Hand-over after the visit to the crop-sprayer maker

They build orchard and field sprayers, sell through farm dealers, and want a battery quadcopter that sprays crops where a tractor can't go. They expect to sell 400 a year.

What they need:
- It carries 20 litres of mix, up to 22 kg. Ready to fly but without liquid it should weigh 24 kg, so that two people lift it easily.
- With a full load it hovers for 9 minutes on one charge. The dealers' chargers are for 51.8 V packs, and the generator keeps up if hover draws no more than 6.4 kW.
- It sprays at least 4 L/min at about 3 bar, through the standard tips that dealers stock (ISO 8169, 15 mm flange, 8 mm flats). When spraying stops, nothing may drip on the headland.
- It flies set lines at a set height over the crop, and notices obstacles ahead and behind.
- It travels in a pick-up beside the mixing tank. The free space is 1,100 x 900 mm and 800 mm high. One person makes it ready without tools.
- It is filled from the side, with gloves on and the battery in place, through at least 80 mm of clear opening.
- It is hosed down every evening: IP56. Crop chemicals get everywhere.
- Dealers do the repairs. A broken blade or a dead motor must be changed with hex keys, in a barn.

Money: the works cost, with one battery, should stay near 4,500 euros. They would rather accept a plainer machine than a dearer one, but the flying time isn't for sale.

How it is made, and by whom, is open.

---

**What the brief asks of the structure**

I expect about 27.4 kg empty, over the 24 kg asked, so I size for 27.4 + 22 = 49.4 kg.

- Hover: 49.4 x 9.81 / 4 = 121 N per rotor.
- Gusts and climbs: about twice that, 245 N per rotor.
- Hard landing on two legs at 2 g: about 490 N per leg.

**1. Rotors of 900 mm, because the battery sets the flying time**

A 900 mm rotor at 121 N needs 1.07 kW in theory. At 78% rotor efficiency that is 1.37 kW, or 5.1 N m at 2,550 rpm. With 85% for motor and controller, four take 6.4 kW. Rotors of 700 mm would need 6.4 x 900 / 700 = 8.2 kW, and break both the power limit and the 9 minutes.

Nine minutes at 6.4 kW is 960 Wh. A 51.8 V, 20 Ah pack holds 1,036 Wh; 16 Ah would last under 8 minutes.

The motors stand 1,200 mm apart, which leaves 300 mm between neighbouring blade tips.

**2. Arms that fold round the body, and blades that fold too**

Arms folded straight down would reach 510 mm below hinges that stand 483 mm above the ground. So they swing level: two lie across nose and tail, two along the flanks. A rigid three-bladed rotor on a flank arm would either run a blade into the canopy or stand well outside the 1,100 mm. Each blade therefore turns on its own pivot, and all three lie side by side. Folded, the machine measures about 960 x 760 mm and is 695 mm high.

**3. A lock without tools**

The fixed tube ends in a slotted fork, the folding tube in a flat 20 mm tongue. Peak thrust bends the joint with 245 x 0.4425 = 108 N m. The tongue takes this between the fork's cheeks, inside a sleeve with an M50 x 2 thread that draws it home by hand. A rubber ring in the sleeve resists loosening. The 6 mm pin stands 14.5 mm off the axis, which leaves a 16 mm way for hose and leads through the joint.

**4. Aluminium instead of carbon**

This is where the cost aim decides. Arms are drawn 7075 tube, 40 x 1.2 mm. At the root clamp's mouth the bending is 245 x 0.674 = 165 N m; over a section modulus of 1,378 mm³ that gives 120 MPa, against a yield near 500. Carbon would be lighter but dearer. The extra mass stays open until the buyer answers on lifting it, and larger rotors must bring hover back under the power limit.

The clamps sit between a 2 mm lower and a 3 mm upper plate of 7075. Thrust pushes the upper one inward, so it is the thicker.

**5. Motor and rotor**

| | Needed | Available |
|---|---|---|
| Hover torque | 5.1 N m | 6.8 N m rated |
| Torque at 3,600 rpm | 5.1 x (3,600 / 2,550)² = 10.2 N m | 12 N m peak |
| Hover current | 1,600 / 51.8 = 31 A | 80 A controller |

The outrunner drives the hub directly. Two 6001 bearings carry it; the lower one takes the lift against a circlip. Blades are PBT-GF30, which takes up hardly any water and so stays stiff in the spray. Each pulls with about 2.9 kN at 3,600 rpm, shared by a 7.5 mm hub below and a 3 mm plate above.

**6. Tank between the legs, battery on the tank**

A battery above the frame would take the electronics' place under the canopy, which would have to come off at every change. So it slides in from behind, onto a tray on the tank, until a sprung pin drops in.

The tank's waist holds about 16 litres and its ends about 7 more. It is rotomoulded HDPE, because a blow mould is hard to pay for at 400 a year. Rotomoulding asks for rounded creases and an even 3 mm wall. The moulding's scatter asks for slots and wide holes in all that is screwed to its inserts.

The tank hangs on the four splayed legs, 20 x 1 mm tube in 7075. In the hard landing the ground pushes at the middle of the skids' foam sleeves, so a leg is bent at its socket by about 490 x 0.167 = 82 N m: 303 MPa, against a yield near 500.

**7. Spraying from under the motors**

A separate boom would need its own folding. Instead a rod under each motor carries one nozzle, with its hose inside arm and rod. Four tips of 1.1 L/min at 3 bar give 4.5 L/min at 3.2 bar. That is 24 W of hydraulic power, against two pumps of 60 W. A diaphragm with a 5 N spring shuts each nozzle when pressure falls below about 0.4 bar.

**8. Water and wiring**

The canopy only sheds water. Protection rests on a potted distribution board with boots, gasketed controller covers, varnished lamp boards and sealed bought units.

Two 8 mm leads bring 124 A in hover to the board; a keyed plug isolates the pack. Two 5 mm leads and a signal lead run inside each arm, with a slack coil for folding. Radars look ahead, behind and down; an RTK satellite receiver holds the set lines.

At full load the pack is flat after 9.5 minutes, and the machine would then fall. So the flight computer reckons the charge from the voltage and current that the motor controllers report, adds 0.16 kW for pumps and electronics, and lands by itself when 15% is left.

**Making**

- Plates, deck, top plates, pump plate, battery tray: laser-cut aluminium; the tray is also bent. Dowel holes are reamed.
- Arm tubes, legs, skids: sawn tube; all but the skids are drilled in jigs.
- Root clamps, collars, motor mounts, antenna mast, tank brackets, controller trays: constant sections, sawn from extrusions and then machined.
- Forks, tongues, sleeves, motor bases, bells, shafts: turned, then milled where needed.
- Leg sockets, rotor hubs: milled. Drop rods: bent tube.
- Shells, blades, skid tees, nozzle bodies, the screw caps of nozzles and tank: injection moulded, with draft and even walls.
- Necks: turned HDPE, spin-welded into the tank.
- Gaskets and diaphragms: die-cut.
- Bought: motor cores, controllers, pumps, battery, radars, flight electronics, bearings, tips, fittings.

**Assembly**

1. Fit leg sockets, clamp saddles, potted board and rim to the lower plate.
2. Build each arm complete with motor, controller and nozzle; lay it on its dowel.
3. Close caps and upper plate; fit deck, electronics, chin, tail pan and canopy.
4. Fit the legs, then the tank with pumps and radars from below, then the skids.
5. Slide in the battery; fit hubs and matched blades, and trim each rotor.

For service, three M5 bolts free the plate above the blades and all three blades, which are only changed as a matched set. A motor comes off with four M4 screws and one plug under the controller cover.

**Check against the brief**

- 20 litres: met; over 23 litres of room. 22 kg: arm tubes and legs are sized for it, but the stress in the fold joints and in the tank's lugs, whose HDPE creeps, has still to be worked out.
- 24 kg empty: missed; estimated 27.4 kg, to be weighed. Carbon arms alone wouldn't cure it, as all their tubes together weigh 1.2 kg. I ask the buyer whether two people may lift it with the pack out, at 27.4 - 6.7 = 20.7 kg.
- 9 minutes, 6.4 kW: both missed. The rotors alone take the 6.4 kW; pumps and electronics add about 0.16 kW, so the power limit is just missed, at 6.56 kW. With 15% of the charge kept for landing, hover at full load ends after 0.85 x 9.5 = 8.1 minutes. Larger rotors must bring the draw below 6.4 kW, and a larger pack must hold at least 960 / 0.85 = 1,129 Wh. Their sizes have to be worked out together; they cost weight, motor torque and folding room.
- 51.8 V: met.
- 4 L/min: to be tested; 4.5 by the tips' rating.
- Standard tips: met; the cap's seat is 15.3 mm wide for the 15 mm flange, its slot 8.3 mm for the 8 mm flats.
- No dripping; set lines, height and obstacles: to be tested.
- Pick-up space: met, 960 x 760 x 695 mm. Safe travel is missed: folded arms aren't locked and need a strap. A forgotten one lets an arm swing out on the road, so each must snap into a catch when folded. The flank arms lie some 140 mm off the canopy, so it has to be worked out where their catches can stand and how they bear the jolts of the road.
- Ready without tools: met; sleeves, blades and battery work by hand.
- Filling opening: met, 94 mm at the strainer's narrowest, against 80 asked. The neck stands at the side, clear of the battery; whether gloved hands grip the cap well is to be tried.
- IP56: to be tested.
- Crop chemicals: not shown. Solvents in the mix can crack PC-ABS and PC, so shells, covers and lenses must be soaked under stress, and get another plastic if they craze.
- Repair with hex keys: to be tested. Blades and motors come off with them, but the works trims each rotor with putty, and a new blade set or motor must be shown to run smoothly without that.
- 4,500 euros: not costed; parts, battery and labour must be priced before release. Drawn tube, laser-cut plates and the rotomoulded tank serve it.

One more weak spot: blade flutter is estimated at 4,700 rpm, 30% above full speed, but only for the 900 mm rotors. The larger ones need an estimate of their own and a spin test.

The model that follows has neither the larger rotors and pack nor the catches. I won't release it before they are in it; the weight waits for the buyer's answer.

design.py (build123d, millimetres) builds the pieces and their assembly, and ends with product, the parts list, where each made piece names the folder of its shop programs. Its other words: bodies: what moves as one, the first standing still; joins: how the copies of a body hold; joints: a tree, each at 0 in the pose drawn; stops: copies that meet at the end of a range; springs: their two ends; cables: drawn only; order: each copy with the way it comes from, and how far; show: about six seconds of the product at work; carries: the load of its use; yearly: how many are made in a year; spec: the ratings, loads, sizes and flows of such a product; drives: what moves each axis; tools: tool points with their payload; balances: it walks, flies, swims or balances. Part 1 of 5:

FILE: design.py
"""WillFly a 20 litre spraying quadcopter with wrap-around folding arms. The nose points to -y, the filler to +x."""
import math
from functools import cache

from build123d import *


UP = (Align.CENTER, Align.CENTER, Align.MIN)
CUT = Mode.SUBTRACT
SIDES = (1, -1)
QUARTERS = ((1, 1), (-1, 1), (-1, -1), (1, -1))

# ---- Layout. An arm has its own frame: x outward along the tube, y toward the side it folds to, z up from its axis.
ARM_Z = 483
ARM_ANGLES = (-45, 45, 135, -135)  # right front, right rear, left rear, left front
ARM_HANDS = (1, -1, 1, -1)  # 1: the rotor turns anticlockwise from above
MOTOR_SPACING = 1200
MOTOR_X = MOTOR_SPACING / math.sqrt(2)
TUBE_D, TUBE_WALL = 40, 1.2
TUBE_SEAT, TUBE_PASS = TUBE_D + 0.2, TUBE_D + 2  # bored in a clamp, for tube drawn to 0.15 either way, and through a shell
LEAD_IN, BORING_STOCK = 0.5, 0.8  # the chamfer of a seat, and what an extruded bore leaves to be bored out
DRAFT = 1
TAPER = math.tan(math.radians(DRAFT))
DRILL_CONE = math.tan(math.radians(31))  # a 118 degree point
CLEAR = {3: 3.4, 4: 4.5, 5: 5.5}  # clearance holes, ISO 273 medium
PITCH = {3: 0.5, 4: 0.7, 5: 0.8, 6: 1}

# ---- Canopy: a rhombus in plan, with sloping flanks, a nose and a kicked-up tail
SHELL_WALL, SHELL_ROUND, PANEL_WALL = 2.6, 4, 2.2
RHOMBUS_X, RHOMBUS_SLOPE = 208, 0.465
NOSE_Y, TAIL_Y, END_LEAN = -307, 385, 0.05
ROOF_LINE = ((-305, 616), (-181, 660), (38, 693), (190, 592), (383, 652))  # y, z: brow, crease, ridge, valley, tail
FLANK_LINE = ((202, 453), (201.5, 484), (193, 519), (155, 594), (94, 692))  # x, z
CHEEK_FACET = ((97, -233, 643), (191, -34, 513), (113, -165, 661))
SCOOP = ((38, 676), (-131, 657), (116, 624), (18, 661))  # y, z: three corners and the deepest point
SCOOP_DEPTH = 4
SKIRT_Y, SKIRT_Z = 45, FLANK_LINE[0][1]
SKIRT_SCREW_Y, SKIRT_SCREW_Z = 9, 470
CUFF_LINE = ((160, 58), (183, 47), (200, 38.5), (222, 34), (243, 33))  # along the arm, radius
CUFF_END = 245
PANEL_OUTLINE = ((58, -299), (70, -274), (82, -235), (87, -181), (86, 38), (131, 145), (112, 190), (23, 379))
PANEL_LAP, BRIDGE_Y, RIDGE_HOLE, BAR_HOLE = 10, (14, 62), 6, 7
RAMP_TOP, RAMP_FOOT, RAMP_FLARE, RAMP_SLATS = (67, 54, 682.5), (47, 316, 631), 0.35, 6
PANEL_RIB_X, PANEL_RIB_Y, PANEL_RIB_H = 74.5, (-172, 6), 10
BAR_Y, BAR_W, BAR_H = (-176, 2), 8, 7
CAMERA_W, CAMERA_Z, CAMERA_ROUND, CAMERA_LAMP_X, CAMERA_LAMP_Z = 106, (530, 603), 18, 36, 577
CAMERA_SCREW, CAMERA_WELL = (39, 5.5), (8, 31)  # x and height over the panel's lower edge; diameter, and depth from its face
TAIL_LAMP_W, TAIL_LAMP_Z = 44, (607, 644)
CHIN_LINE = ((NOSE_Y, 545), (-218, 494), (-163, 459))  # y, z of the underside
PAN_LINE = ((TAIL_Y, 604), (283, 541), (218, 492), (163, 459))
UNDER_RISE = 2.7  # the wall of chin and tail pan, measured upright
UNDER_FLANGE, WELL_FLOOR = 2.3, 2.5
CAMERA_FOOT = (72, -262, 527)  # x, y and height of the chin's two screw wells
TAIL_FOOT, TAIL_STAY_Y = (0, 360, 596), 250
CHIN_PORT_Y, CHIN_PORT = -238, (20, 34)

# ---- Centre frame
PLATE_T, UPPER_T = 2, 3
LOWER_Z, UPPER_Z = 454, 510  # undersides of the two plates
FRAME_X, FRAME_Y, FRAME_RHOMBUS = 199.2, 153, 205
WING_W, WING_END = 54, 224
RIM_WALL = 2.6
UNDER_SCREWS = (60, 143)  # x, y of the screws of chin and tail pan
RIM_SCREWS = (172, 46)

# ---- Tank
TANK_WALL, TANK_ROUND, TANK_BLEND = 3, 8, 4
TANK_TOP, TANK_CREASE, TANK_SADDLE, TANK_FLOOR = 335, 212, 329, 124
TANK_END_FLOOR = {-1: 126, 1: 152}  # front, rear
TANK_X, TANK_WAIST_X, TANK_WAIST_Y, TANK_BELLY_Y = 175, 150, 138, 80
TANK_FACE = ((183, TANK_TOP), (214, TANK_CREASE), (178, 125))  # y, z
TANK_FACE_X = 148
TANK_BELLY = ((163, 326), (218, TANK_CREASE), (166, 127), (-160, 127), (-201, TANK_CREASE), (-163, 326))  # x, z
LUG_X, LUG_Y, LUG_Z = 196, (98, 129), (201, 217)  # the lugs reach 5 further, so that the powder flows round their pins
LUG_HOLE, LUG_DRAFT, GUSSET_LINE, GUSSET_IN = 8.6, 2, ((170, LUG_Z[0]), (TANK_WAIST_X, 150)), 3
NECK_AT, NECK_TILT, SHOULDER_D, NECK_D, NECK_H, NECK_MOUTH = (264, 0, 316), 10, 138, 120, 42, 102
NECK_HOLE = 116
NECK_UNDERSIDE = ((323, 253), (228, 199))
SUMP_Y, SUMP_D, SUMP_Z, OUTLET_D, OUTLET_Z, OUTLET_MOUTH, OUTLET_HOLE = -70, 156, 113, 62, 87, 44, 50
SADDLE_GROOVE_Y, SADDLE_GROOVE_L = 45, 250
NECK = Plane(Pos(NECK_AT) * Rot(0, NECK_TILT, 0))
FILLER_NECK, OUTLET_NECK = (NECK_D, NECK_H, NECK_HOLE, NECK_MOUTH), (OUTLET_D, SUMP_Z - OUTLET_Z, OUTLET_HOLE, OUTLET_MOUTH)

# ---- Blade: x from the pivot, chord, height of the chord's middle, pitch angle, thickness, the land at its edges, and how far it is an aerofoil (1) and not the root's oval (0)
# At 3,600 rpm a blade pulls 2.9 kN; its root leaves the eye at the eye's full section and thins slowly: 17 MPa in hover, 31 at full speed.
# The section is thickest near its quarter chord, so that lift twists the tip by less than half a degree; warm and wet, flutter lies at 4,700 rpm, 30% over full speed.
PIVOT_R, EYE_D, EYE_H, EYE_BORE = 48, 23, 12, 11.2
BLADE_ROWS = ((2, 22, 0, 0, 11.6, 3, 0), (12, 24, 0, 0, 11.4, 3, 0), (22, 31, -0.6, 10, 9.4, 1.8, 0.4), (34, 44, -1.4, 20, 7, 0.9, 0.85), (52, 59, -1.8, 22, 5.6, 0.8, 1), (75, 62, -1.6, 20.5, 4.9, 0.8, 1),
              (125, 61, -1.2, 17, 4.6, 0.8, 1), (200, 56, -1.2, 13.5, 4.5, 0.8, 1), (275, 47, -2.4, 10.5, 4.2, 0.8, 1), (345, 36, -4, 8, 3, 0.8, 1), (385, 25, -4.7, 6, 2.1, 0.8, 1), (402, 11, -4.8, 5, 1.5, 0.8, 1))
BLADE_SHAPE = ((0, 0, 0), (0.04, 0.42, 0.62), (0.15, 0.8, 0.94), (0.35, 0.98, 1), (0.6, 0.99, 0.72), (0.82, 0.8, 0.3), (1, 0, 0))  # share of the chord from the leading edge, and of the thickness in oval and aerofoil
BLADE_MATCH, ROTOR_UNBALANCE = 10, 12  # g mm: between the three blades of a set, and left in a whole rotor (ISO 21940, G6.3)
BLADE_STEPS = (5, 16)  # between sections at the ends, and in the middle
ROOT_SLOTS, ROOT_SLOT_W, ROOT_SLOT_L = ((5, -7, 1), (8, -2.3, 5), (8, 2.3, 9), (5, 7, 11), (29, 15.5, 15)), 1.6, 62  # under the root: x and y of each start, and its angle to the leading edge
ROOT_SKIN, ROOT_RUN_OUT = 3.8, 1.5  # over the slots at the pivot, and the degrees by which it thickens outward

# ---- Arm roots and electronics
ROOT_X, ROOT_W, ROOT_GAP, ROOT_SHELL = (104, 174), 56, 1, 2.5
ROOT_BOLT_Y, ROOT_BOLT_X, SADDLE_SCREW_X = 24, (110, 168), (110, 132)
ROOT_PIN, ROOT_PIN_X, ROOT_PIN_Z = (5, 12), 122, 17.5
ROOT_PIN_SEAT, ROOT_PIN_HOLE = ROOT_PIN[0] - 0.02, ROOT_PIN[0] + 0.03
SADDLE_HOLES = [(x, side * ROOT_BOLT_Y) for x in sorted({*ROOT_BOLT_X, *SADDLE_SCREW_X}) for side in SIDES]
CAP_HOLES = [(x, side * ROOT_BOLT_Y) for x in ROOT_BOLT_X for side in SIDES]
ROOT_H = (UPPER_Z - LOWER_Z - PLATE_T) / 2
SADDLE_RELIEF_X, SADDLE_RELIEF = 167, (12.5, 2.4)  # over the head of a leg socket's screw: diameter, depth
UPPER_HALF, UPPER_WELL, UPPER_WINDOW = 147, 73, (120, 24, 76)  # the board lifts out through the well
DECK_T, DECK_HALF, DECK_POST, DECK_WINDOW = 2, (100, 119), 25, (52, 24, 48)
DECK_POSTS = [(a * x, b * y) for x, y in ((92, 24), (56, 113)) for a, b in QUARTERS]  # at its waist and corners: it first rings at 220 Hz, above the blades' 180
DECK_Z = UPPER_Z + UPPER_T + DECK_POST
STAY_W, NOSE_STAYS, TAIL_STAY = 14, [(side * 62, CAMERA_FOOT[1]) for side in SIDES], (0, TAIL_STAY_Y)
CHIN_WELLS, PAN_WELLS = [(-side * CAMERA_FOOT[0], *CAMERA_FOOT[1:]) for side in SIDES], [TAIL_FOOT, (*TAIL_STAY, DECK_Z)]
BOARD_SIZE, BOARD_T, BOARD_POST, BOARD_HOLES = 100, 1.6, 8, 44
PACK_VOLTS = 51.8
BOARD_Z = LOWER_Z + PLATE_T + BOARD_POST
BOARD_TERMINALS = ((-19, 35), (-35, 19))  # plus, minus, on the board
XT90_PITCH, XT90_INSET, XT90_PIN, XT90_END, XT90_H = 10.9, 12.5, 3.8, 26, 10.4
XT90_W, XT90_BACK, BOOT_WALL, BOOT_GRIP = 20.8, 15, 1.2, 0.3
TERMINAL_W, TERMINAL_H, TERMINAL_ROWS, TERMINAL_PITCH, TERMINAL_PIN, TERMINAL_LUG_D = 13, 12, 4, 3.2, 1.6, 12
POT_GAP, POT_WALL, POT_Z = 0.8, 1.5, (-3.5, BOARD_T + 7.5)  # the resin round the board: beside it, its tray's wall, and from floor to level
POT_RIM, POST_FLATS, POST_BOSS_D = POT_Z[1] + 0.5, 5.5, 9
GROMMET_HOLE, MAIN_LEAD_D, MAIN_LEAD_Y = 25, 8, 4.3
GROMMETS = ((-142, 0), *((a * 140, b * 42) for a, b in QUARTERS))
MODULES = {"Flight computer": (0, 0, 54, 72, 16), "RTK receiver": (-38, -82, 52, 44, 14), "Power module": (38, -82, 54, 38, 13),
           "Radio": (38, 80, 56, 56, 20), "CAN hub": (-38, 80, 56, 48, 14), "Spray module": (79, 0, 24, 38, 12),
           "Compass": (0, 222, 26, 30, 9)}  # x, y, width, length, height; the compass stands in the tail, away from every heavy lead
MODULE_SOCKETS = {"Flight computer": [(x, y) for x in (19, -19) for y in (-24, -8, 8, 24)] + [(0, 24)], "RTK receiver": [(12, 12), (-16, -10)], "Compass": [(0, -7)],
                  "Power module": [(x, y) for x in (18, -18) for y in (10, -10)] + [(4, 10), (4, -10)], "Spray module": [(0, y) for y in (0, 12, -12)],
                  "Radio": [(x, -21.5) for x in (-18, 0, 18)], "CAN hub": [(x, y) for y in (-13, 13) for x in (20, 10, 0, -10, -20)]}  # plugs on top
PLUG_H = 5
BOARD_OUTPUTS = ((31, -27.5), (33, -15.5), (30, 30))  # pack voltage for the pumps and for flight computer and radio, 12 V for the hub
WIRE_PITCH, WIRE_HOLE = 5.4, 1.4
# The flight computer rides on four hollow silicone balls: 107 g on 1.3 N/mm is 18 Hz, under the rotors' 31 to 60 Hz, and a fifth of their shaking in hover reaches it.
DAMPERS, DAMPER_D, DAMPER_H, DAMPER_HOLE, DAMPER_LIP = (19, 43), 13, 10, 7, 0.8
CARRIER_T, CARRIER_SIZE, CARRIER_WINDOW = 1.5, (54, 102), (30, 48)
CARRIER_Z = DECK_Z + DECK_T + DAMPER_H

# ---- Fold. Its pieces have x = 0 at the pin.
FOLD_X, FOLD_PIN_Y, FOLD_PIN_D, FOLD_PIN_L, FOLD_BUSH_D = 406, 14.5, 6, 30, 8
FOLD_ANGLE, FOLD_PIN_SEAT = 135, FOLD_PIN_D + 0.03  # a slip fit, which leaves no stress in the fork
FOLD_PIN_Z, PIN_SPOT_D, PIN_DRIFT_D = -14.5, 8, 3  # the pin stands on a shoulder, with a hole under it to drive it out
FITTING_D, FITTING_NECK, FOLD_PILOT = 45, 43, 47.3
FITTING_PIN = (4, 5)  # through collar, fitting and tube: it sets the motor's axis upright and keeps the tube in
FORK_X, FORK_SOCKET_X, FORK_THREAD_X = (-78, 8), -27, (-17, -5)
SLOT_FLOOR, NOSE_PLAY = -22, 0.1  # the play takes up the machining scatter of nose and floor, and the sleeve draws it shut
TONGUE_X, TONGUE_SOCKET_X, TONGUE_T, TONGUE_CORNER = (SLOT_FLOOR + NOSE_PLAY, 102), 27, 20, 3
NOSE_PAD_Y, NOSE_RELIEF = -12, 1  # only a pad on the far side from the pin meets the floor: 0.1 mm there is 0.2 degrees of the arm
FOLD_BUSH_L, FOLD_BUSH_SUNK = 8, 0.5  # each bush is pressed in below the tongue's flat
SLOT_W = TONGUE_T + 0.1
WAY_D, WAY_Y, WAY_BEVEL = 16, -6, 1  # the way for hose and leads lies off the axis, away from the pin
WAY_R = FOLD_PIN_Y - WAY_Y  # folded, the 5 mm leads bend at 16 mm and the 8 mm hose at 24 mm
SLACK_X, SLACK_R, SLACK_TURNS = (446, 650), 14, 2.25  # along the arm
FLANGE_X, RING_LEAD_IN = (19, 23), 2.8
RING_CORD, RING_GROOVE_X, RING_GROOVE_D = 2, (25.4, 28.05), 48.2  # in the sleeve's lip: the ring rides on the plain tongue and never meets the thread
SLEEVE_X, SLEEVE_THREAD, SLEEVE_PITCH, SLEEVE_TRAVEL = (-18, 30), 50, 2, 44
SLEEVE_RELIEF_X, SLEEVE_MINOR = -4, 47.9  # where its thread ends, and the bore of that thread
SLEEVE_OD, SLEEVE_END_D, SLEEVE_BAND_X, SLEEVE_FLUTES, FLUTE_D, FLUTE_ROOT = 57, 53.6, (-13, 24), 12, 12, 27.1
COLLAR_L, COLLAR_D, COLLAR_LUG, COLLAR_SCREW_Y, COLLAR_SCREW_X = 28, 47, (32, 6), -27.5, (8, 20)
COLLAR_BORE, COLLAR_X = FITTING_NECK + 0.1, (FORK_X[0], TONGUE_X[1] - COLLAR_L)
FITTING_PIN_X = [x + COLLAR_L / 2 for x in COLLAR_X]
SLIT, SLIT_SAW_D, SLIT_SAW_Y, SLIT_RUN = 2, 63, -45, 8
STUB_X = (ROOT_X[0], FOLD_X + FORK_SOCKET_X)
OUTER_X = (FOLD_X + TONGUE_SOCKET_X, 888)

# ---- Motor mount, controller and lamp, along the arm
MOUNT_X, MOUNT_D, MOUNT_DECK_W, MOUNT_DECK_Z = (-48, 49.5), 45, 66, (23, 27)  # x from the motor's axis
MOUNT_LUG_X, MOUNT_LUG_W, MOUNT_FOOT_W, MOUNT_FOOT_Z = (-35, 15), 14, 48, (-33.5, -29.5)
MOUNT_WINDOWS, MOUNT_WINDOW_D, MOUNT_PIN_X, MOUNT_PIN = (-25, 0, 25), 16, 33, (3, 10)
MOUNT_CLAMP_X, MOUNT_CLAMP_Z = (-23, 3), -25.7
MOTOR_SCREWS = (20, 28)
ROD_X, ROD_SCREWS, HOSE_D, HOSE_HOLE = -10, 20, 8, 10
# The clamp draws the halves of the foot together by 0.2 to 1.5 mm. Its threads are tapped the mean of that further apart, and the flange's holes float by 1.5 mm.
FOOT_CLOSES, FLANGE_HOLE, FLANGE_WASHER = 0.8, 4.5, (9, 3.2, 0.8)
FOOT_THREADS = [(ROD_X + a * ROD_SCREWS, b * (ROD_SCREWS + FOOT_CLOSES / 2)) for a, b in QUARTERS]
TRAY_X, TRAY_W, TRAY_Z, TRAY_RING, TRAY_STRAP, TRAY_CUT_Z = (660, 789), 50, (21, 24), 44.1, 14, 12
TRAY_BORE, TRAY_DROP = TUBE_D + 0.7, 0.3  # as extruded, and set low: the saddle lies on the tube, and epoxy fills the strap's play
COVER_X, COVER_H, COVER_WALL, COVER_BUMP, COVER_BUMP_H = (671, 778), 24, 1.8, (675, 723), 33
COVER_RIBS, COVER_RIB_PITCH = 7, 4.2
COVER_SCREWS, COVER_EAR_T = [(x, side * 15) for x in (666, 783) for side in SIDES], 2.2
LEAD_HOLE_X, LEAD_HOLE_D = 684, 18
LEAD_WAYS = ((-2.5, -3, 5), (-2.5, 3, 5), (2.5, -5.5, 3), (2.5, 5.5, 2.4))  # through the seal in that hole: x, y and diameter of plus, minus, signal and lamp lead
PHASE_D, PHASE_Y, PHASE_NOTCH = 4, (-4.6, 0, 4.6), (17, 17)  # the motor's leads, and width and height of their notch in the cover
COVER_GASKET_T, COVER_SEAT, COVER_FOOT_D, COVER_GASKET_W = 1.5, 1, 6, 3  # the cover stands on four feet, which leave the foam two thirds of its thickness
DRAIN_X, DRAIN_D = (TRAY_X[1] + 5, OUTER_X[1] - 5), 4  # under the tube, where it is hardly bent; the outer one opens into the mount's slit
LENS_D, LENS_H, LENS_WALL, LENS_FACETS, LAMP_BOARD_D, LAMP_LEAD_Y = 44, 18, 2, 12, 39.5, 8
STUB_HOLES = [*((ROOT_PIN_X, (0, 0, side), ROOT_PIN[0] + 0.1) for side in SIDES), (FOLD_X + FITTING_PIN_X[0], (0, 1, 0), FITTING_PIN[0] + 0.1)]
OUTER_HOLES = [(FOLD_X + FITTING_PIN_X[1], (0, 1, 0), FITTING_PIN[0] + 0.1), (LEAD_HOLE_X, (0, 0, 1), LEAD_HOLE_D), (MOTOR_X + ROD_X, (0, 0, -1), HOSE_HOLE),
               (MOTOR_X + MOUNT_PIN_X, (0, 0, 1), MOUNT_PIN[0] + 0.2), *((x, (0, 0, -1), DRAIN_D) for x in DRAIN_X)]
LENS_SPIGOT = MOTOR_X + MOUNT_X[1] - OUTER_X[1] - BOARD_T
CONTROLLER_X, SPREADER_T = (LEAD_HOLE_X + 14, COVER_X[1] - 10), 2
# On the controller, z from the tray: the mouths of its power and phase sockets, their length, the plugs' bodies and noses, and the height of their axes
SOCKET_X, SOCKET_L, PLUG_L, PLUG_NOSE, PLUG_Z = (722, 751), 13, 16, 7, 12.6
SOCKET_WALL, PLUG_GRIP = 1.2, 0.03
SMALL_PLUG_X, SMALL_PLUG_Y, POTTING_Z = 712, 15.5, PLUG_Z - XT90_H / 2 - 0.4
CONTROLLER_SCREWS = [(x, side * 15) for x in (CONTROLLER_X[0] - 3.5, CONTROLLER_X[1] + 3.5) for side in SIDES]

# ---- Motor, z from the top of its mount
BASE_D, BASE_BOSS_D, BASE_FLOOR, BASE_RIM, BASE_RIM_WALL = 119, 78, (4, 6), 19.5, 1.6
STATOR_D, STATOR_Z, STATOR_TEETH, MAGNETS = 106, (24, 42), 36, 42  # hover with a full load takes 5.1 N m, three quarters of what this stack gives for good
BASE_HUB_D, BASE_HUB_H, BASE_STEP_D, BASE_STEP_H = 36, 48.5, 40, STATOR_Z[0]
BASE_VENTS, BASE_VENT_D, BASE_VENT_R, BASE_NOTCH = 18, 12, 49, 14
BEARING_BORE, BEARING_D, BEARING_W, BEARING_Z = 12, 28, 8, (6, 41)
BEARING_SEAT, BEARING_FLOAT = BEARING_D - 0.01, BEARING_D + 0.02  # M7 for the lower bearing, which takes the lift; G7 for the upper, which floats
PRELOAD_WASHER = (27, 22, 0.3, 1.5)  # outside, bore, strip and working height; 2.7 high when free
CIRCLIP_GROOVE, CIRCLIP_T, GROOVE_W = 29.4, 1.2, 1.3
CIRCLIP_Z = (BEARING_Z[0] + BEARING_W, BEARING_Z[1] - PRELOAD_WASHER[3] - CIRCLIP_T)
BELL_D, BELL_BORE, RING_Z = 116, 112, (20.5, 46.5)
BELL_Z, BELL_BOSS_D = (43.5, 50, 51.6, 52.5, 57), 42  # spigot, ceiling, rim, top of the cone, top of the boss
BELL_SLOTS, BELL_SLOT_W, BELL_SPIGOT_WALL = 12, 16, 2
PUTTY_SIZE = (3, 4, 11)  # across, high, and degrees round the bell: one dab corrects 12 g mm
SHAFT_HEAD = (18, 3)
HUB_T, HUB_ARM_W, HUB_SCREW_R, HUB_SCREWS = 7.5, 13, 16, 6
WASHER_T, PIVOT_BUSH_D, TOP_PLATE_T = 0.8, EYE_BORE - 0.2, 3
WAVE_D, WAVE_T, WAVE_H = 17, 0.2, 0.8  # 1.34 high when free
PIVOT_H = WAVE_H + EYE_H + 2 * WASHER_T
HUB_Z = MOUNT_DECK_Z[1] + BELL_Z[-1]
PIVOT_WASHER = (10, 5.3, 1)
BLADE_FOLD = (121, 121)  # toward the leading and toward the trailing edge
SHAFT_SHORT = 0.8  # the shaft ends inside the lower bearing, so that its washer always clamps the inner rings
SHAFT_WASHER = (15, 5.3, 2)  # outside, bore, thickness; it bridges the bearing's bore
SHAFT_Z = (BEARING_Z[0] + SHAFT_SHORT, BELL_Z[-1])
SHAFT_TAP = 12
PIVOT_BUSH = (PIVOT_BUSH_D, 5.2, PIVOT_H)  # outside, bore, length
SPACER = (16, BEARING_BORE + 0.1, BEARING_Z[1] - BEARING_Z[0] - BEARING_W)

# ---- Drop rod and nozzle. A nozzle's s runs from the rod's crank down its slanted axis.
ROD_D, ROD_WALL, ROD_CRANK, ROD_BEND_R, ROD_CRANK_Z, ROD_TOP, ROD_END_S = 18, 1, 14, 72, 253, 6, 36
ROD_PILOT, ROD_SCREW_S = 2.3, 25.2  # the screws in flange and nozzle
LINER_D, LINER_WALL, LINER_L = ROD_D - 2 * ROD_WALL - 0.2, 3.5, 30
FLANGE_T, FLANGE_HEX, FLANGE_HEX_H, FLANGE_H, FLANGE_PIN_Z = 4, 45, 23.5, 34, -29.5
NOZZLE_D, NOZZLE_BORE, NOZZLE_S, NOZZLE_COLLAR_R = 20, 13, (21, 80), 12.6
ELBOW_SLEEVE_WALL, ELBOW_SLEEVE_TOP = 1, 15  # above the crank
VALVE_S, VALVE_D, VALVE_ROOM, VALVE_X = 50.5, 26, 20, (8.6, 23)
VALVE_CAP_X, TIP_CAP_S = (12.5, 28, 44), (71, 86, 93)
CAP_PITCH, CAP_LEAD = 1.5, 2.5  # the valve cap's mouth is plain for so far
FLANGE_EAR_R = ROD_SCREWS * math.sqrt(2)
ROD_DROP = ARM_Z + MOUNT_FOOT_Z[0] - ROD_CRANK_Z  # from the mount's foot to the crank
SOCKET_OD = ROD_D + 4.6
ROD_TANGENT = ROD_BEND_R * math.tan(math.radians(ROD_CRANK / 2))
NOZZLE = Pos(0, 0, -ROD_DROP) * Rot(0, -ROD_CRANK, 0)  # in the flange's frame; z = -s
VALVE = Plane((0, 0, -VALVE_S), x_dir=(0, 0, -1), z_dir=(1, 0, 0)).location  # z outward along the valve
VALVE_PORT_S, OUTLET_S, INLET_END_S = VALVE_S - 7.2, ROD_END_S + 2.5, VALVE_S - 3.5
INLET_S, INLET_BOSS_D, INLET_THREAD, INLET_TAP, INLET_DRILL, UNION_H = 23, 11.6, 6, 9.5, 11.2, 19  # the boss for the hose union
DIAPHRAGM_D, DIAPHRAGM_T = 24, 1
PLUNGER_HEAD, PLUNGER_STEM = (10, 2.5), (5.4, 14)  # diameter and length
SPRING_X = (VALVE_X[1] + DIAPHRAGM_T + PLUNGER_HEAD[1], VALVE_CAP_X[2] - 2)
SPRING_D, SPRING_WIRE, SPRING_FREE = 7, 0.6, 26
VALVE_LIFT = SPRING_X[1] - SPRING_X[0] - PLUNGER_STEM[1]
VALVE_CAP_FLOOR = VALVE_X[1] + 0.8 * DIAPHRAGM_T
TIP_D, TIP_FLATS, TIP_FLANGE, TIP_FLANGE_T, SCREEN_T = 12, 8, 15, 2, 1  # a standard flat-fan tip and its strainer, with the 15 mm flange of ISO 8169
# The strainer's flange lies flush in the body's mouth, and the gasket between that and the tip, whose flange stands proud of the cap's floor and squeezes it by 20%
TIP_GASKET, TIP_GASKET_ROOM, TIP_PROUD = (NOZZLE_D, 10.4, 3), 2.4, 0.2  # outside, which the cap's bore centres; bore, thickness
TIP_FACE_S = NOZZLE_S[1] + TIP_GASKET_ROOM
TIP_CAP_FLOOR, TIP_SEAT_S = TIP_FACE_S + TIP_PROUD, TIP_FACE_S + TIP_FLANGE_T
BAYONET_S, BAYONET_D, BAYONET_R, BAYONET_TURN = 75.5, 3.6, 12.2, 90  # the two lugs for the tip cap
BAYONET_RAMP = ((12, 1.2), (70, 0))  # degrees from a lug's entry, and how far the ledge lies short of the lug there

# ---- Legs and skids
LEG_D, LEG_WALL, LEG_TOP, LEG_FOOT = 20, 1, (134, 100, LOWER_Z), (272, 141, 17)
LEG_SEAT, LEG_ENDS = LEG_D + 0.1, (12, 13)
LEG_RUN = Vector(LEG_FOOT) - Vector(LEG_TOP)
LEG_TILT = math.degrees(math.acos(-LEG_RUN.Z / LEG_RUN.length))
LEG_LEAN = math.degrees(math.asin(LEG_RUN.Y / LEG_RUN.length))
SOCKET_FLANGE, SOCKET_SCREWS, SOCKET_D, SOCKET_H = (36, 54, 10.5), (9, 20), 26, 42
SOCKET_BORE = 16  # lets water out of the leg
LEG_PIN, LEG_PIN_Z = (4, SOCKET_D), -20  # tank and battery hang on these pins in flight
SOCKET_LUG, SOCKET_CLAMP, SOCKET_SAW_AT = (-21, 12), (-16.5, -35), (-30, -45)
SKID_L, SKID_WALL, SKID_SLEEVE_D, SKID_SLEEVE_Y = 534, 1.2, 34, (159, 269)
SKID_SLEEVE_WALL = 7.25  # its bore is a little under the skid
TEE_L, TEE_D, TEE_H, TEE_CLAMP = 34, 26, 46, (17.5, 40)
BRACKET_H, BRACKET_ARM, BRACKET_LUG, BRACKET_SCREW_X, BRACKET_SCREW_Z = 28, (-34, 10), (21.5, 12), 17, (4, 20)
BRACKET_BOLT = (-30 * math.cos(math.radians(LEG_TILT)), 0, 30 * math.sin(math.radians(LEG_TILT)))
LEG_L = round(LEG_RUN.length - sum(LEG_ENDS), 1)
LEG_HOLE_Z = LEG_L + LEG_ENDS[0] + LEG_PIN_Z
LEVEL = Rot(0, LEG_TILT, 0)  # the product's upright, in a leg's frame
TEE_LEG = Rot(0, -LEG_LEAN, 0)  # the leg's frame in its tee
TEE_LUG_W, TEE_BORE, TEE_DRAIN = 9, LEG_D + 0.25, 16

# ---- What the tank carries
INSERT_D, INSERT_L, INSERT_FLANGE, SLEEVE_D = 7, 9, 1, 8
# The moulded tank holds its inserts to 1% of their distance, and grows six times as much as aluminium with heat: all that is screwed to them has slots or wide holes, and washers
TRAY_SLOT, PUMP_SLOT, WIDE_HOLE, EAR_HOLE = (9, 6), (10.5, 6.5), 6.5, 5.5
WIDE_WASHER, EAR_WASHER, SLIDING_WASHER = (12, 4.3, 1.6), (9, 4.3, 0.8), (12, 5.3, 0.8)
SHOULDER = (5, 4)  # of the pump plate's outer screws: 0.2 longer than plate and washer, so that the tank slides there
POCKET_L, POCKET_ROUND, INSERT_BOSS_D, INSERT_BOSS_TAPER = INSERT_L + 1.5, 2, 15, 5
FILLER_CAP_D, FILLER_CAP_H, OUTLET_CAP_D, OUTLET_CAP_H, CAP_WALL, GASKET_T, GASKET_ROOM = 131, 24, 72, 20, 3, 2.5, 1.6
CAP_TOP = GASKET_ROOM + CAP_WALL
NECK_PITCH, NECK_THREAD_L, OUTLET_THREAD_L = 3, 22, 18
OUTLET_BOSS, ELBOW_THREAD, ELBOW_PITCH, ELBOW_DROP, ELBOW_TURN = (19.2, 12), 13.16, 1.337, 18, -15
BATTERY_W, BATTERY_Y, BATTERY_TOP, PLUG_AT, PLUG_PIN_L = 186, (-132, 105), 431, (-10, 374), 14
PLUG_SIZE, PLUG_PINS = (30, 46, 45), ((10, 8), (-10, 7))  # plus is the thicker pin: place and diameter
PLUG_KEY, PLUG_KEY_AT = (4, 16, PLUG_PIN_L + 4), 10  # a blade above the pins, and longer: turned over, the plug stops on the case before a pin can touch
PLUG_SEAT = Plane((-BATTERY_W / 2, *PLUG_AT), x_dir=(0, 0, 1), z_dir=(-1, 0, 0))
BATTERY_PANEL, BATTERY_PANEL_DEPTH = (48, 38), 2.5  # half the width of a sunk panel, at its wide and its narrow end
RUNNER_W, RUNNER_H = 8, 5.7  # along both sides of the pack's base
BATTERY_TRAY_T, TRAY_END_Y, TRAY_SCREWS, TRAY_SPACER = 1.5, 142, (80, 90), (12, 4.3, 6)  # the spacers lift the tray over the tank's ends
RAIL_Y, RAIL_R = (-120, 112), (RUNNER_H + 0.3) / 2  # each side of the tray is folded back over a runner as an open hem
STOP_X, STOP_H, STOP_R = (60, 84), 9, 1.5
RAIL_X, LIP_X = BATTERY_W / 2 + RUNNER_W + 0.5, BATTERY_W / 2 + 0.8
BATTERY_Z = TANK_SADDLE + INSERT_FLANGE + TRAY_SPACER[2] + BATTERY_TRAY_T
LATCH_Y, LATCH_D, LATCH_PITCH, LATCH_PIN, LATCH_TRAVEL, LATCH_THREAD, LATCH_HEX, LATCH_KNOB = 131, 10, 1, 5, 5, 17, (13, 6), (21, 20)  # the locking knob behind the pack
LATCH_Z = LATCH_THREAD + 0.3
LATCH_HOLE = 7  # in the tray: the pin finds it wherever the pack lies between its rails
RADAR_SIZE, RADAR_Z, RADAR_EARS = (72, 104, 29), 269, (41, 35)
TERRAIN_SIZE, TERRAIN_Y, TERRAIN_EARS = (76, 50, 21), 171, 45
PUMP_X, PUMP_Y, PUMP_SIZE, PUMP_SCREWS, PUMP_PORT_Y, PUMP_INLET_Z, PUMP_OUTLET_Z = 89, 34, (52, 123, 57), (32, 18), -56, -35, -13  # y from the feet
PUMP_PLATE_X, PUMP_PLATE_Y, PUMP_PLATE_W, PUMP_PLATE_T, PUMP_PLATE_SCREWS = (-145, 226), PUMP_Y, 50, 3, (-30, 30, -135, 135)
PUMP_Z = TANK_FLOOR - INSERT_FLANGE - PUMP_PLATE_T
METER_X, METER_SCREWS = 208, 10
PUMP_FOOT_T, RADAR_EAR_T = 3, 4
FLOAT_AT, FLOAT_HOLE, FLOAT_THREAD, FLOAT_PITCH = (92, -112), 10.5, 10, 1.5
FLOAT_FLANGE, FLOAT_THREAD_END, FLOAT_TAIL = (21, 3), 8, 13  # inside the tank, and under its skin
FLOAT_GASKET, FLOAT_GASKET_ROOM = (20, FLOAT_THREAD, 2), 1.6  # outside, bore, thickness; squeezed by 20%
SUCTION_D, SUCTION_WALL = 12, 2
VENT_D, VENT_BARB, VENT_SKIRT_D, VENT_PRESS = 4, 0.6, 22, 0.2  # the valve's stem, its barb, its skirt, and how far that is bent by the cap
AIR_HOLES, AIR_HOLE_D, AIR_HOLE_R = 6, 3, 6.5  # under the skirt: 42 mm2 let 4.5 L/min in at 0.2 kPa
SUCTION_X = (9, PUMP_X - 30)  # from inside the tee into a pump's inlet
RADAR_SOCKET = (RADAR_SIZE[0] / 2 + 15, 16, 16)
PUMP_AXIS_Z, PUMP_FRONT = -29, -79
PUMP_OUTLET, PUMP_INLET = (44, HOSE_D, 12), (40, SUCTION_D, 10)  # reach, bore and depth of the push-in ports on each side
METER_PORT = (28, 12)  # y, z
STEM_TEE = (26, 16)  # from the stem's end to the run, and half the run

# ---- Antenna, on the left front stub
MAST_X, MAST_L, MAST_H, MAST_LUG_W, PUCK_SIZE = 285, 24, 39, 12, (75, 87, 20)
MAST_SCREW_Z = -25.5
MAST_TOP, MAST_TOP_SCREW_Y = (60, 2), 25.5

# ---- Standard screws and nuts
CAP_HEADS = {3: (5.5, 3, 2.5), 4: (7, 4, 3), 5: (8.5, 5, 4)}  # ISO 4762: across, high, key
BUTTON_HEADS = {3: (5.7, 1.65, 2), 4: (7.6, 2.2, 2.5), 5: (9.5, 2.75, 3)}  # ISO 7380
TAPPING_HEADS = {2.9: (5.5, 2.4), 3.5: (6.6, 2.9)}
LOCK_NUTS = {3: (5.5, 2.4, 4), 4: (7, 3.2, 5)}  # ISO 10511: across flats, hexagon, height

# ======================================================================== Features that many pieces share
def outline(points, plane=Plane.XY, corner=0):
    """A sketch through the points, with rounded corners if a radius is given."""
    with BuildSketch(plane) as sketch:
        Polygon(*points, align=None)
        if corner:
            fillet(sketch.vertices(), corner)
    return sketch.sketch


def oblong(w, h, corner=0, plane=Plane.XY, at=(0, 0)):
    return outline([(at[0] + a * w / 2, at[1] + b * h / 2) for a, b in QUARTERS], plane, corner)


def both_sides(half):
    """A half outline on +x, closed by its mirror image."""
    return [*half, *((-x, y) for x, y in reversed(half))]


def lathe(points, mode=Mode.ADD):
    """Revolves (radius, z) points about z."""
    revolve(outline(points, Plane.XZ), Axis.Z, mode=mode)


def lathe_x(points, mode=Mode.ADD):
    """Revolves (x, radius) points about x."""
    revolve(outline(points), Axis.X, mode=mode)


def peg(at, along, d, length, draft=0, mode=Mode.ADD):
    """A round boss or pin that stands on a point; with draft it narrows toward its end."""
    with Locations(Plane(at, z_dir=along)):
        if draft:
            Cone(d / 2, d / 2 - length * math.tan(math.radians(draft)), length, align=UP, mode=mode)
        else:
            Cylinder(d / 2, length, align=UP, mode=mode)


def hole(at, along, d, depth, draft=0):
    peg(at, along, d, depth, draft, CUT)


def lead_in(at, along, d, size=LEAD_IN):
    """Chamfers the mouth of a bore that runs from a point along a direction."""
    with Locations(Plane(at, z_dir=along)):
        Cone(d / 2 + size, d / 2 - size, 2 * size, align=UP, mode=CUT)


def block(x, y, z, mode=Mode.ADD):
    """A box between pairs of coordinates."""
    with Locations((sum(x) / 2, sum(y) / 2, sum(z) / 2)):
        Box(abs(x[1] - x[0]), abs(y[1] - y[0]), abs(z[1] - z[0]), mode=mode)


def ring_of(count, radius, start=0):
    return [(radius * math.cos(a), radius * math.sin(a)) for a in (math.radians(start + 360 * k / count) for k in range(count))]


def face_toward(point, normal):
    return Vector(point), Vector(normal).normalized()


def face_through(a, b, c, outward):
    normal = (Vector(b) - Vector(a)).cross(Vector(c) - Vector(a))
    return face_toward(a, normal if normal.dot(Vector(outward)) > 0 else -normal)


def face_xz(a, b, outward):
    return face_through((a[0], 0, a[1]), (b[0], 0, b[1]), (a[0], 1, a[1]), outward)


def face_yz(a, b, outward):
    return face_through((0, *a), (0, *b), (1, *a), outward)


def mirrored(faces):
    return [*faces, *((Vector(-p.X, p.Y, p.Z), Vector(-n.X, n.Y, n.Z)) for p, n in faces)]


def faceted(faces, inset=0, edge=0):
    """The convex body behind the given faces, moved in by inset; edge is the radius of its edges before the inset."""
    with BuildPart() as body:
        Box(2400, 2400, 2400)
        for point, normal in faces:
            split(bisect_by=Plane(point - normal * max(inset, edge), z_dir=normal), keep=Keep.BOTTOM)
        if edge > inset:
            offset(amount=edge - inset, kind=Kind.ARC)
    return body.part


def tube(d, wall, length):
    with BuildPart() as piece:
        with BuildSketch():
            Circle(d / 2)
            Circle(d / 2 - wall, mode=CUT)
        extrude(amount=length)
    return piece.part


def bush(d, bore, length):
    return tube(d, (d - bore) / 2, length)


def on_arm(k):
    return Pos(0, 0, ARM_Z) * Rot(0, 0, ARM_ANGLES[k])


def point(place, x=0, y=0, z=0):
    return tuple((place * Pos(x, y, z)).position)


def way(place, x=0, y=0, z=0):
    return tuple((place * Pos(x, y, z)).position - place.position)


# ======================================================================== Shells
def cheek_faces(*ends):
    return mirrored([face_toward((RHOMBUS_X, 0, ARM_Z), (1, end * RHOMBUS_SLOPE, 1.1 * TAPER)) for end in ends])


def flank_x(z):
    (x0, z0), (x1, z1) = FLANK_LINE[-2:]
    return x0 + (x1 - x0) * (z - z0) / (z1 - z0)


def scoop_body(side, inset):
    """The shallow three-sided dent in a flank."""
    *rim, deep = [Vector(side * flank_x(z), y, z) for y, z in SCOOP]
    out = face_xz(*FLANK_LINE[-2:], (1, 0, 0))[1]
    out = Vector(side * out.X, 0, out.Z)
    slopes = [face_through(rim[k - 1], rim[k], deep - out * SCOOP_DEPTH, -out) for k in range(3)]
    return faceted([*slopes, face_toward(deep + out, out)], -inset)


def cuff_body(inset):
    """The flared sleeve in which an arm leaves the canopy."""
    with BuildPart() as cuff:
        with BuildSketch():
            with BuildLine():
                flare = Spline(*[(x - inset * (x > 240), r - inset * (1.12 if x < 200 else 1)) for x, r in CUFF_LINE])
                Polyline(flare @ 1, (CUFF_END - inset, 15), (CUFF_END - inset, 0), (CUFF_LINE[0][0], 0), flare @ 0)
            make_face()
        revolve(axis=Axis.X)
    return cuff.part.rotate(Axis.X, -90)


@cache
def canopy_body(inset=0):
    """The canopy as a solid: its outside, or with an inset the room within."""
    roof = [face_yz(a, b, (0, 0, 1)) for a, b in zip(ROOF_LINE, ROOF_LINE[1:])]
    roof = [(p - n * PANEL_WALL, n) for p, n in roof]
    flanks = mirrored([*(face_xz(a, b, (1, 0, 0)) for a, b in zip(FLANK_LINE, FLANK_LINE[1:])), face_through(*CHEEK_FACET, (1, 0, 0))])
    nose = face_toward((0, NOSE_Y, CHIN_LINE[0][1]), (0, -1, END_LEAN))
    tail = face_toward((0, TAIL_Y, PAN_LINE[0][1]), (0, 1, END_LEAN))
    floor = face_toward((0, 0, 410), (0, 0, -1))
    with BuildPart() as body:
        add(faceted([*cheek_faces(-1, 1), *flanks, *roof[:3], nose, floor, face_toward((0, 230, 0), (0, 1, 0))], inset, SHELL_ROUND))
        add(faceted([*cheek_faces(1), roof[3], tail, floor, face_toward((0, 160, 0), (0, -1, 0))], inset, SHELL_ROUND))
        for k in range(4):
            add(on_arm(k) * cuff_body(inset))
        for side in SIDES:
            add(scoop_body(side, inset), mode=CUT)
    return body.part


def rim_line():
    """The canopy's lower edge seen from the side: it rests on the chin, the arms' axes and the tail pan."""
    def up_to_arms(line):
        tops = [(y, z + UNDER_RISE) for y, z in line]
        (y0, z0), (y1, z1) = tops[-2:]
        return [(tops[0][0] * 1.3, tops[0][1]), *tops[:-1], (y0 + (y1 - y0) * (ARM_Z - z0) / (z1 - z0), ARM_Z)]
    skirt = [(-SKIRT_Y - 10, ARM_Z), (-SKIRT_Y, SKIRT_Z), (SKIRT_Y, SKIRT_Z), (SKIRT_Y + 10, ARM_Z)]
    return [*up_to_arms(CHIN_LINE), *skirt, *reversed(up_to_arms(PAN_LINE))]


def under(line):
    """All that lies under a line of (y, z) points, right across."""
    with BuildPart() as body:
        extrude(outline([*line, (line[-1][0], 350), (line[0][0], 350)], Plane.YZ), amount=300, both=True)
    return body.part


def arch(width, top, corner, y):
    """A notch across a wall at y, open toward the floor."""
    spread = 120 * TAPER
    with BuildPart() as notch:
        with BuildSketch(Plane.XZ.offset(-y)) as shape:
            Polygon(*both_sides([(width / 2 + spread, top - 120), (width / 2, top)]), align=None)
            fillet(shape.vertices().group_by(Axis.Y)[-1], corner)
        extrude(amount=12, both=True)
    return notch.part


def canopy_notches():
    """Room for the camera, the tail lamp and the four stubs."""
    stubs = [on_arm(k) * Solid.make_cylinder(TUBE_PASS / 2, 12, Plane((CUFF_END - 8, 0, 0), x_dir=(0, 0, -1), z_dir=(1, 0, 0))) for k in range(4)]
    return [arch(CAMERA_W + 0.6, CAMERA_Z[1] + 0.3, CAMERA_ROUND, NOSE_Y), arch(TAIL_LAMP_W + 0.6, TAIL_LAMP_Z[1] + 0.3, 2, TAIL_Y), *stubs]


def skirt_screws():
    """Where each screw enters the skirt, and the way it points."""
    (x0, z0), (x1, z1) = FLANK_LINE[:2]
    x = x0 + (x1 - x0) * (SKIRT_SCREW_Z - z0) / (z1 - z0)
    return [((a * x, b * SKIRT_SCREW_Y, SKIRT_SCREW_Z), (-a, 0, 0)) for a, b in QUARTERS]


@cache
def canopy_moulding():
    with BuildPart() as canopy:
        add(canopy_body())
        add(canopy_body(SHELL_WALL), mode=CUT)
        add(under(rim_line()), mode=CUT)
        add(canopy_notches(), mode=CUT)
        # two windows under the roof panel, with a bridge at the ridge
        with BuildSketch(Plane.XY.offset(ROOF_LINE[3][1] - 12)):
            Polygon(*both_sides(PANEL_OUTLINE), align=None)
            offset(amount=-PANEL_LAP, kind=Kind.INTERSECTION)
            with Locations((0, sum(BRIDGE_Y) / 2), (0, TAIL_Y)):
                Rectangle(400, BRIDGE_Y[1] - BRIDGE_Y[0], mode=CUT)
        extrude(amount=130, mode=CUT)
    return canopy.part


def ridge():
    """The top of the bridge under the roof panel, where the sprue is drilled out."""
    return Vector(0, ROOF_LINE[2][0], ROOF_LINE[2][1] - PANEL_WALL)


def make_canopy():
    with BuildPart() as canopy:
        add(canopy_moulding())
        for at, along in skirt_screws():
            hole(Vector(at) - Vector(along), along, CLEAR[3], 8)
        hole(ridge() + Vector(0, 0, 2), (0, 0, -1), RIDGE_HOLE, 10)
    return canopy.part

def roof_body(inset=0):
    """All that lies under the roof panel's outside, or with an inset under its inside: the roof and the ramp."""
    (x0, y0, z0), (x1, y1, z1) = RAMP_TOP, RAMP_FOOT
    flank = face_through(RAMP_TOP, RAMP_FOOT, (x0 + 100 * RAMP_FLARE, y0, z0 - 100), (1, 0, 0))
    ramp = [face_yz((y0, z0), (y1, z1), (0, 0, 1)), *mirrored([flank]), face_toward((0, y0 - 12, 0), (0, -1, 0)), face_toward((0, y1 + 30, 0), (0, 1, 0)), face_toward((0, 0, 560), (0, 0, -1))]
    brow, tail = [Vector(a) + (Vector(a) - Vector(b)).normalized() * (60 + 3 * inset) for a, b in (ROOF_LINE[:2], ROOF_LINE[:-3:-1])]
    floor = 540 - 3 * inset
    with BuildPart() as body:
        with BuildSketch(Plane.YZ) as side_view:
            Polygon((brow.X, floor), (tail.X, floor), (tail.X, tail.Y), *ROOF_LINE[-2:0:-1], (brow.X, brow.Y), align=None)
            if inset:
                offset(amount=-inset, kind=Kind.INTERSECTION)
            fillet(side_view.vertices().filter_by(lambda v: -200 < v.X < 100), SHELL_ROUND + PANEL_WALL - inset)
        extrude(amount=180 + inset, both=True)
        add(faceted(ramp, inset, 3))
    return body.part


def bar_plane():
    """On the roof, under the middle of the light bar; y runs up the slope."""
    (y0, z0), (y1, z1) = ROOF_LINE[1:3]
    y = sum(BAR_Y) / 2
    return Plane((0, y, z0 + (z1 - z0) * (y - y0) / (y1 - y0)), x_dir=(1, 0, 0), z_dir=(0, z0 - z1, y1 - y0))


def bar_lead():
    """Where the light bar's lead goes down through the roof."""
    return bar_plane().from_local_coords((0, (BAR_Y[1] - BAR_Y[0]) / 2 - 12, 0))


@cache
def roof_moulding():
    (x0, y0, z0), (x1, y1, z1) = RAMP_TOP, RAMP_FOOT
    with BuildPart() as panel:
        add(roof_body())
        add(roof_body(PANEL_WALL), mode=CUT)
        extrude(outline(both_sides(PANEL_OUTLINE), Plane.XY.offset(570), 3), amount=140, dir=(0, 0, 1), mode=Mode.INTERSECT)
        # grooves between the slats of the ramp
        for k in range(1, RAMP_SLATS):
            share = 2 * k / RAMP_SLATS - 1
            a, b = Vector(share * x0, y0, z0), Vector(share * x1, y1, z1)
            a, b = a + (b - a) * 0.02, b + (a - b) * 0.02
            extrude(outline([(-1.3, 0.4), (-0.5, -0.6), (0.5, -0.6), (1.3, 0.4)], Plane(a, x_dir=(b - a).cross(Vector(0, 0, 1)), z_dir=a - b)), amount=(b - a).length, dir=b - a, mode=CUT)
        # the kerb round the light bar
        length = BAR_Y[1] - BAR_Y[0]
        extrude(oblong(BAR_W + 10.4, length + 10.4, 5.2, bar_plane()), amount=BAR_H - 1, taper=12)
        extrude(oblong(BAR_W + 0.4, length + 0.4, 1, bar_plane()), amount=BAR_H, taper=-10, mode=CUT)
        # ribs that locate the panel in the canopy's window
        for side in SIDES:
            faces = [face_toward((side * PANEL_RIB_X + sense * 0.8, 0, ROOF_LINE[2][1] - 14), (sense, 0, -0.7 * TAPER)) for sense in SIDES]
            faces += [face_toward((0, y, height_on(ROOF_LINE, y)), (0, sense, -0.5)) for y, sense in zip(PANEL_RIB_Y, (-1, 1))]
            faces += [face_toward(bar_plane().from_local_coords((0, 0, -depth)), bar_plane().z_dir * sense) for depth, sense in ((1, 1), (PANEL_WALL + PANEL_RIB_H, -1))]
            add(faceted(faces))
    return panel.part


def make_roof_panel():
    with BuildPart() as panel:
        add(roof_moulding())
        hole(bar_lead() + Vector(0, 0, 3), (0, 0, -1), BAR_HOLE, 10)
    return panel.part


def under_top_line(line):
    """The inside of chin or tail pan, from its tip to the flange under the lower plate."""
    end = math.copysign(1, line[0][0])
    return [*((y, z + UNDER_RISE) for y, z in line), (end * 160.5, line[-1][1]), (end * 159, LOWER_Z), (end * (UNDER_SCREWS[1] - 9), LOWER_Z)]


def under_shell(line, wells):
    """Chin or tail pan: a folded sheet under the canopy's end, with a lip along each side and a flange under the lower plate."""
    end = math.copysign(1, line[0][0])
    flange = [(end * 161.5, 447), (end * 159.5, 447), (end * 158, LOWER_Z - UNDER_FLANGE), (end * (UNDER_SCREWS[1] - 9), LOWER_Z - UNDER_FLANGE)]
    beside = lambda y, less=0: (RHOMBUS_X - 0.6 - less - RHOMBUS_SLOPE * abs(y), end * abs(y))
    wing = WING_W / math.sqrt(2) + 1  # the frame's wings pass where |x| = |y| - wing
    corner = (RHOMBUS_X - 0.6 + wing) / (1 + RHOMBUS_SLOPE)
    with BuildPart() as shell:
        extrude(outline([*line, *flange, *reversed(under_top_line(line))], Plane.YZ), amount=140, both=True)
        plan = [beside(line[0][0], 1), beside(corner), (120 - wing, end * 120)]
        extrude(outline(both_sides(plan), Plane.XY.offset(440)), amount=200, dir=(0, 0, 1), mode=Mode.INTERSECT)
        # lips that centre the canopy
        stations = [y for y, z in line[1:-1]]
        for side in SIDES:
            sections = []
            for y in (end * (243 if end < 0 else 340), *stations, end * 176):
                x, z = side * beside(y, 5.2)[0], height_on(line, y)
                top = max(z + 13, ARM_Z) if abs(y) > 180 else ARM_Z - 1
                sections.append(outline([(x - 1.1, z + 1), (x + 1.1, z + 1), (x + 0.8, top), (x - 0.8, top)], Plane.XZ.offset(-y)))
            loft(sections, ruled=True)
        for x, y, seat in wells:
            low = height_on(line, y) - 3
            peg((x, y, low), (0, 0, 1), 11.6, seat - low, DRAFT)
            hole((x, y, low - 2), (0, 0, 1), 7.4, seat - low + 2 - WELL_FLOOR, DRAFT)
            hole((x, y, seat), (0, 0, -1), CLEAR[3], 4)
        for side in SIDES:
            hole((side * UNDER_SCREWS[0], end * UNDER_SCREWS[1], LOWER_Z), (0, 0, -1), 3.9, 3)
    return shell.part


def height_on(line, y):
    (y0, z0), (y1, z1) = next(pair for pair in zip(line, line[1:]) if (pair[0][0] - y) * (pair[1][0] - y) <= 0)
    return z0 + (z1 - z0) * (y - y0) / (y1 - y0)


def make_chin():
    with BuildPart() as chin:
        add(under_shell(CHIN_LINE, CHIN_WELLS))
        extrude(oblong(CAMERA_W + 1, 70, 3, Plane.XY.offset(500), (0, NOSE_Y)), amount=60, mode=CUT)
        with BuildSketch(Plane((0, CHIN_PORT_Y, 480))):
            Ellipse(CHIN_PORT[0] / 2, CHIN_PORT[1] / 2)
        extrude(amount=50, mode=CUT)
    return chin.part


def make_tail_pan():
    return under_shell(PAN_LINE, PAN_WELLS)


# ======================================================================== Tank
def box_faces(x, y, z):
    return [face_toward((x[0], y[0], z[0]), n) for n in ((-1, 0, 0), (0, -1, 0), (0, 0, -1))] + [face_toward((x[1], y[1], z[1]), n) for n in ((1, 0, 0), (0, 1, 0), (0, 0, 1))]


def creases(part):
    """The edges at which two faces meet at an angle."""
    faces_at = {}
    for face in part.faces():
        for edge in face.edges():
            faces_at.setdefault(edge, []).append(face)
    return ShapeList(edge for edge, (a, *b) in faces_at.items() if b and a.normal_at(edge @ 0.5).get_angle(b[0].normal_at(edge @ 0.5)) > 3)


@cache
def tank_body():
    """The tank's outside, as a solid."""
    with BuildPart() as body:
        # waist, with the battery's saddle on top and its floor rising to the rear
        rise = face_yz((TANK_BELLY_Y + 10, TANK_FLOOR), (TANK_WAIST_Y, TANK_END_FLOOR[1] - 3), (0, 0, -1))
        add(faceted([*box_faces((-TANK_WAIST_X, TANK_WAIST_X), (-TANK_WAIST_Y - 22, TANK_WAIST_Y + 22), (TANK_FLOOR, TANK_SADDLE)), rise], edge=TANK_ROUND))
        # the two ends, creased across and chamfered at their corners
        for end in SIDES:
            faces = [face_yz((end * a[0], a[1]), (end * b[0], b[1]), (0, end, 0)) for a, b in zip(TANK_FACE, TANK_FACE[1:])]
            corner = face_through((TANK_FACE_X, end * TANK_FACE[1][0], 0), (TANK_X, end * TANK_WAIST_Y, 0), (TANK_X, end * TANK_WAIST_Y, 1), (1, 0, 0))
            span = sorted((end * TANK_WAIST_Y, end * 300))
            add(faceted([*faces, *mirrored([corner]), *box_faces((-300, 300), span, (TANK_END_FLOOR[end], TANK_TOP))], edge=TANK_ROUND))
        # belly between the legs, and the four lugs that it hangs by
        belly = [face_xz(a, b, ((a[0] + b[0]) / 2, 0, (a[1] + b[1]) / 2 - TANK_CREASE)) for a, b in zip(TANK_BELLY, (*TANK_BELLY[1:], TANK_BELLY[0]))]
        add(faceted([*belly, *box_faces((-300, 300), (-TANK_BELLY_Y, TANK_BELLY_Y), (0, 400))], edge=TANK_ROUND))
        for end in SIDES:
            y0, y1 = sorted(end * y for y in LUG_Y)
            add(faceted(box_faces((-LUG_X, LUG_X), (y0, y1), LUG_Z), edge=6))
            gusset = box_faces((-GUSSET_LINE[0][0] - 6, GUSSET_LINE[0][0] + 6), (y0 + GUSSET_IN, y1 - GUSSET_IN), (0, TANK_CREASE))
            add(faceted([*gusset, *mirrored([face_xz(*GUSSET_LINE, (1, 0, 0))]), face_toward((0, 0, GUSSET_LINE[1][1] - 8), (0, 0, -1))], edge=5))
        # the filler's shoulder, with a sloping underside
        with BuildPart():
            with BuildSketch(NECK):
                Circle(SHOULDER_D / 2)
                with Locations((-SHOULDER_D / 4, 0)):
                    Rectangle(SHOULDER_D / 2, SHOULDER_D)
            extrude(amount=-170)
            at, normal = face_xz(*NECK_UNDERSIDE, (0, 0, -1))
            shoulder = split(bisect_by=Plane(at, z_dir=normal), keep=Keep.BOTTOM)
            fillet(shoulder.edges().filter_by(lambda e: abs(e.tangent_at(0.5).dot(NECK.z_dir)) < 0.99 or NECK.to_local_coords(e.center()).X < -20), 6)
        # the sump
        sump = [(0, SUMP_Z), (OUTLET_D / 2 + 2, SUMP_Z), (SUMP_D / 2, TANK_FLOOR + 1), (0, TANK_FLOOR + 1)]
        revolve(outline(sump, Plane.XZ.offset(-SUMP_Y)), Axis((0, SUMP_Y, 0), (0, 0, 1)))
        # grooves that stiffen the saddle
        for end in SIDES:
            with BuildPart(mode=CUT):
                with BuildSketch(Plane.XY.offset(TANK_SADDLE - 3)), Locations((0, end * SADDLE_GROOVE_Y)):
                    SlotOverall(SADDLE_GROOVE_L, 16)
                extrude(amount=4, taper=-45)
        # every crease is rounded, so that the powder lies evenly
        fillet(creases(body.part).filter_by(lambda e: e.center().X < 170), TANK_BLEND)
        fillet(creases(body.part).filter_by(lambda e: e.center().X > 170), TANK_BLEND / 2)
    return body.part


def lug_pins(grow=0):
    """The mould's pins through the lugs; the wall forms round them, so that no bolt passes through the liquid."""
    waist, slope = LUG_HOLE / 2 + grow, math.tan(math.radians(LUG_DRAFT))
    with BuildPart() as pin:
        lathe([(0, LUG_Z[0] - 1), *((waist + slope * abs(z - TANK_CREASE), z) for z in (LUG_Z[0] - 1, TANK_CREASE, LUG_Z[1] + 1)), (0, LUG_Z[1] + 1)])
    return [Pos(x, y) * pin.part for x, y in lug_bolts()]


@cache
def insert_pocket(grow=0):
    """The blind pocket for an insert, or with grow the boss of plastic that forms round the mould's pin, thickest at its foot."""
    with BuildPart() as body:
        if grow:
            peg((0, 0, 0), (0, 0, -1), INSERT_BOSS_D, POCKET_L + grow, INSERT_BOSS_TAPER)
        else:
            peg((0, 0, 0), (0, 0, -1), INSERT_D, POCKET_L)
        fillet(body.edges().group_by(Axis.Z)[0], POCKET_ROUND + grow)
    return body.part


def at_inserts(shape):
    return [place * shape for place in sum(tank_inserts().values(), [])]


@cache
def tank_moulding():
    """Pins in the mould form the inserts' pockets, and the wall closes round them unbroken."""
    with BuildPart() as room:
        add(offset(tank_body(), -TANK_WALL, kind=Kind.ARC, mode=Mode.PRIVATE))
        add([*lug_pins(TANK_WALL), *at_inserts(insert_pocket(TANK_WALL))], mode=CUT)
    with BuildPart() as tank:
        add(tank_body())
        add([room.part, *lug_pins(), *at_inserts(insert_pocket())], mode=CUT)
    return tank.part


def radar_place(end):
    """On the upper face of the tank's front (-1) or rear (1), on top of the inserts: z outward, y up the face."""
    at, normal = face_yz(*[(end * y, z) for y, z in TANK_FACE[:2]], (0, end, 0))
    y = end * height_on([(z, y) for y, z in TANK_FACE[:2]], RADAR_Z)
    return Plane(Vector(0, y, RADAR_Z) + normal * INSERT_FLANGE, x_dir=(-end, 0, 0), z_dir=normal).location
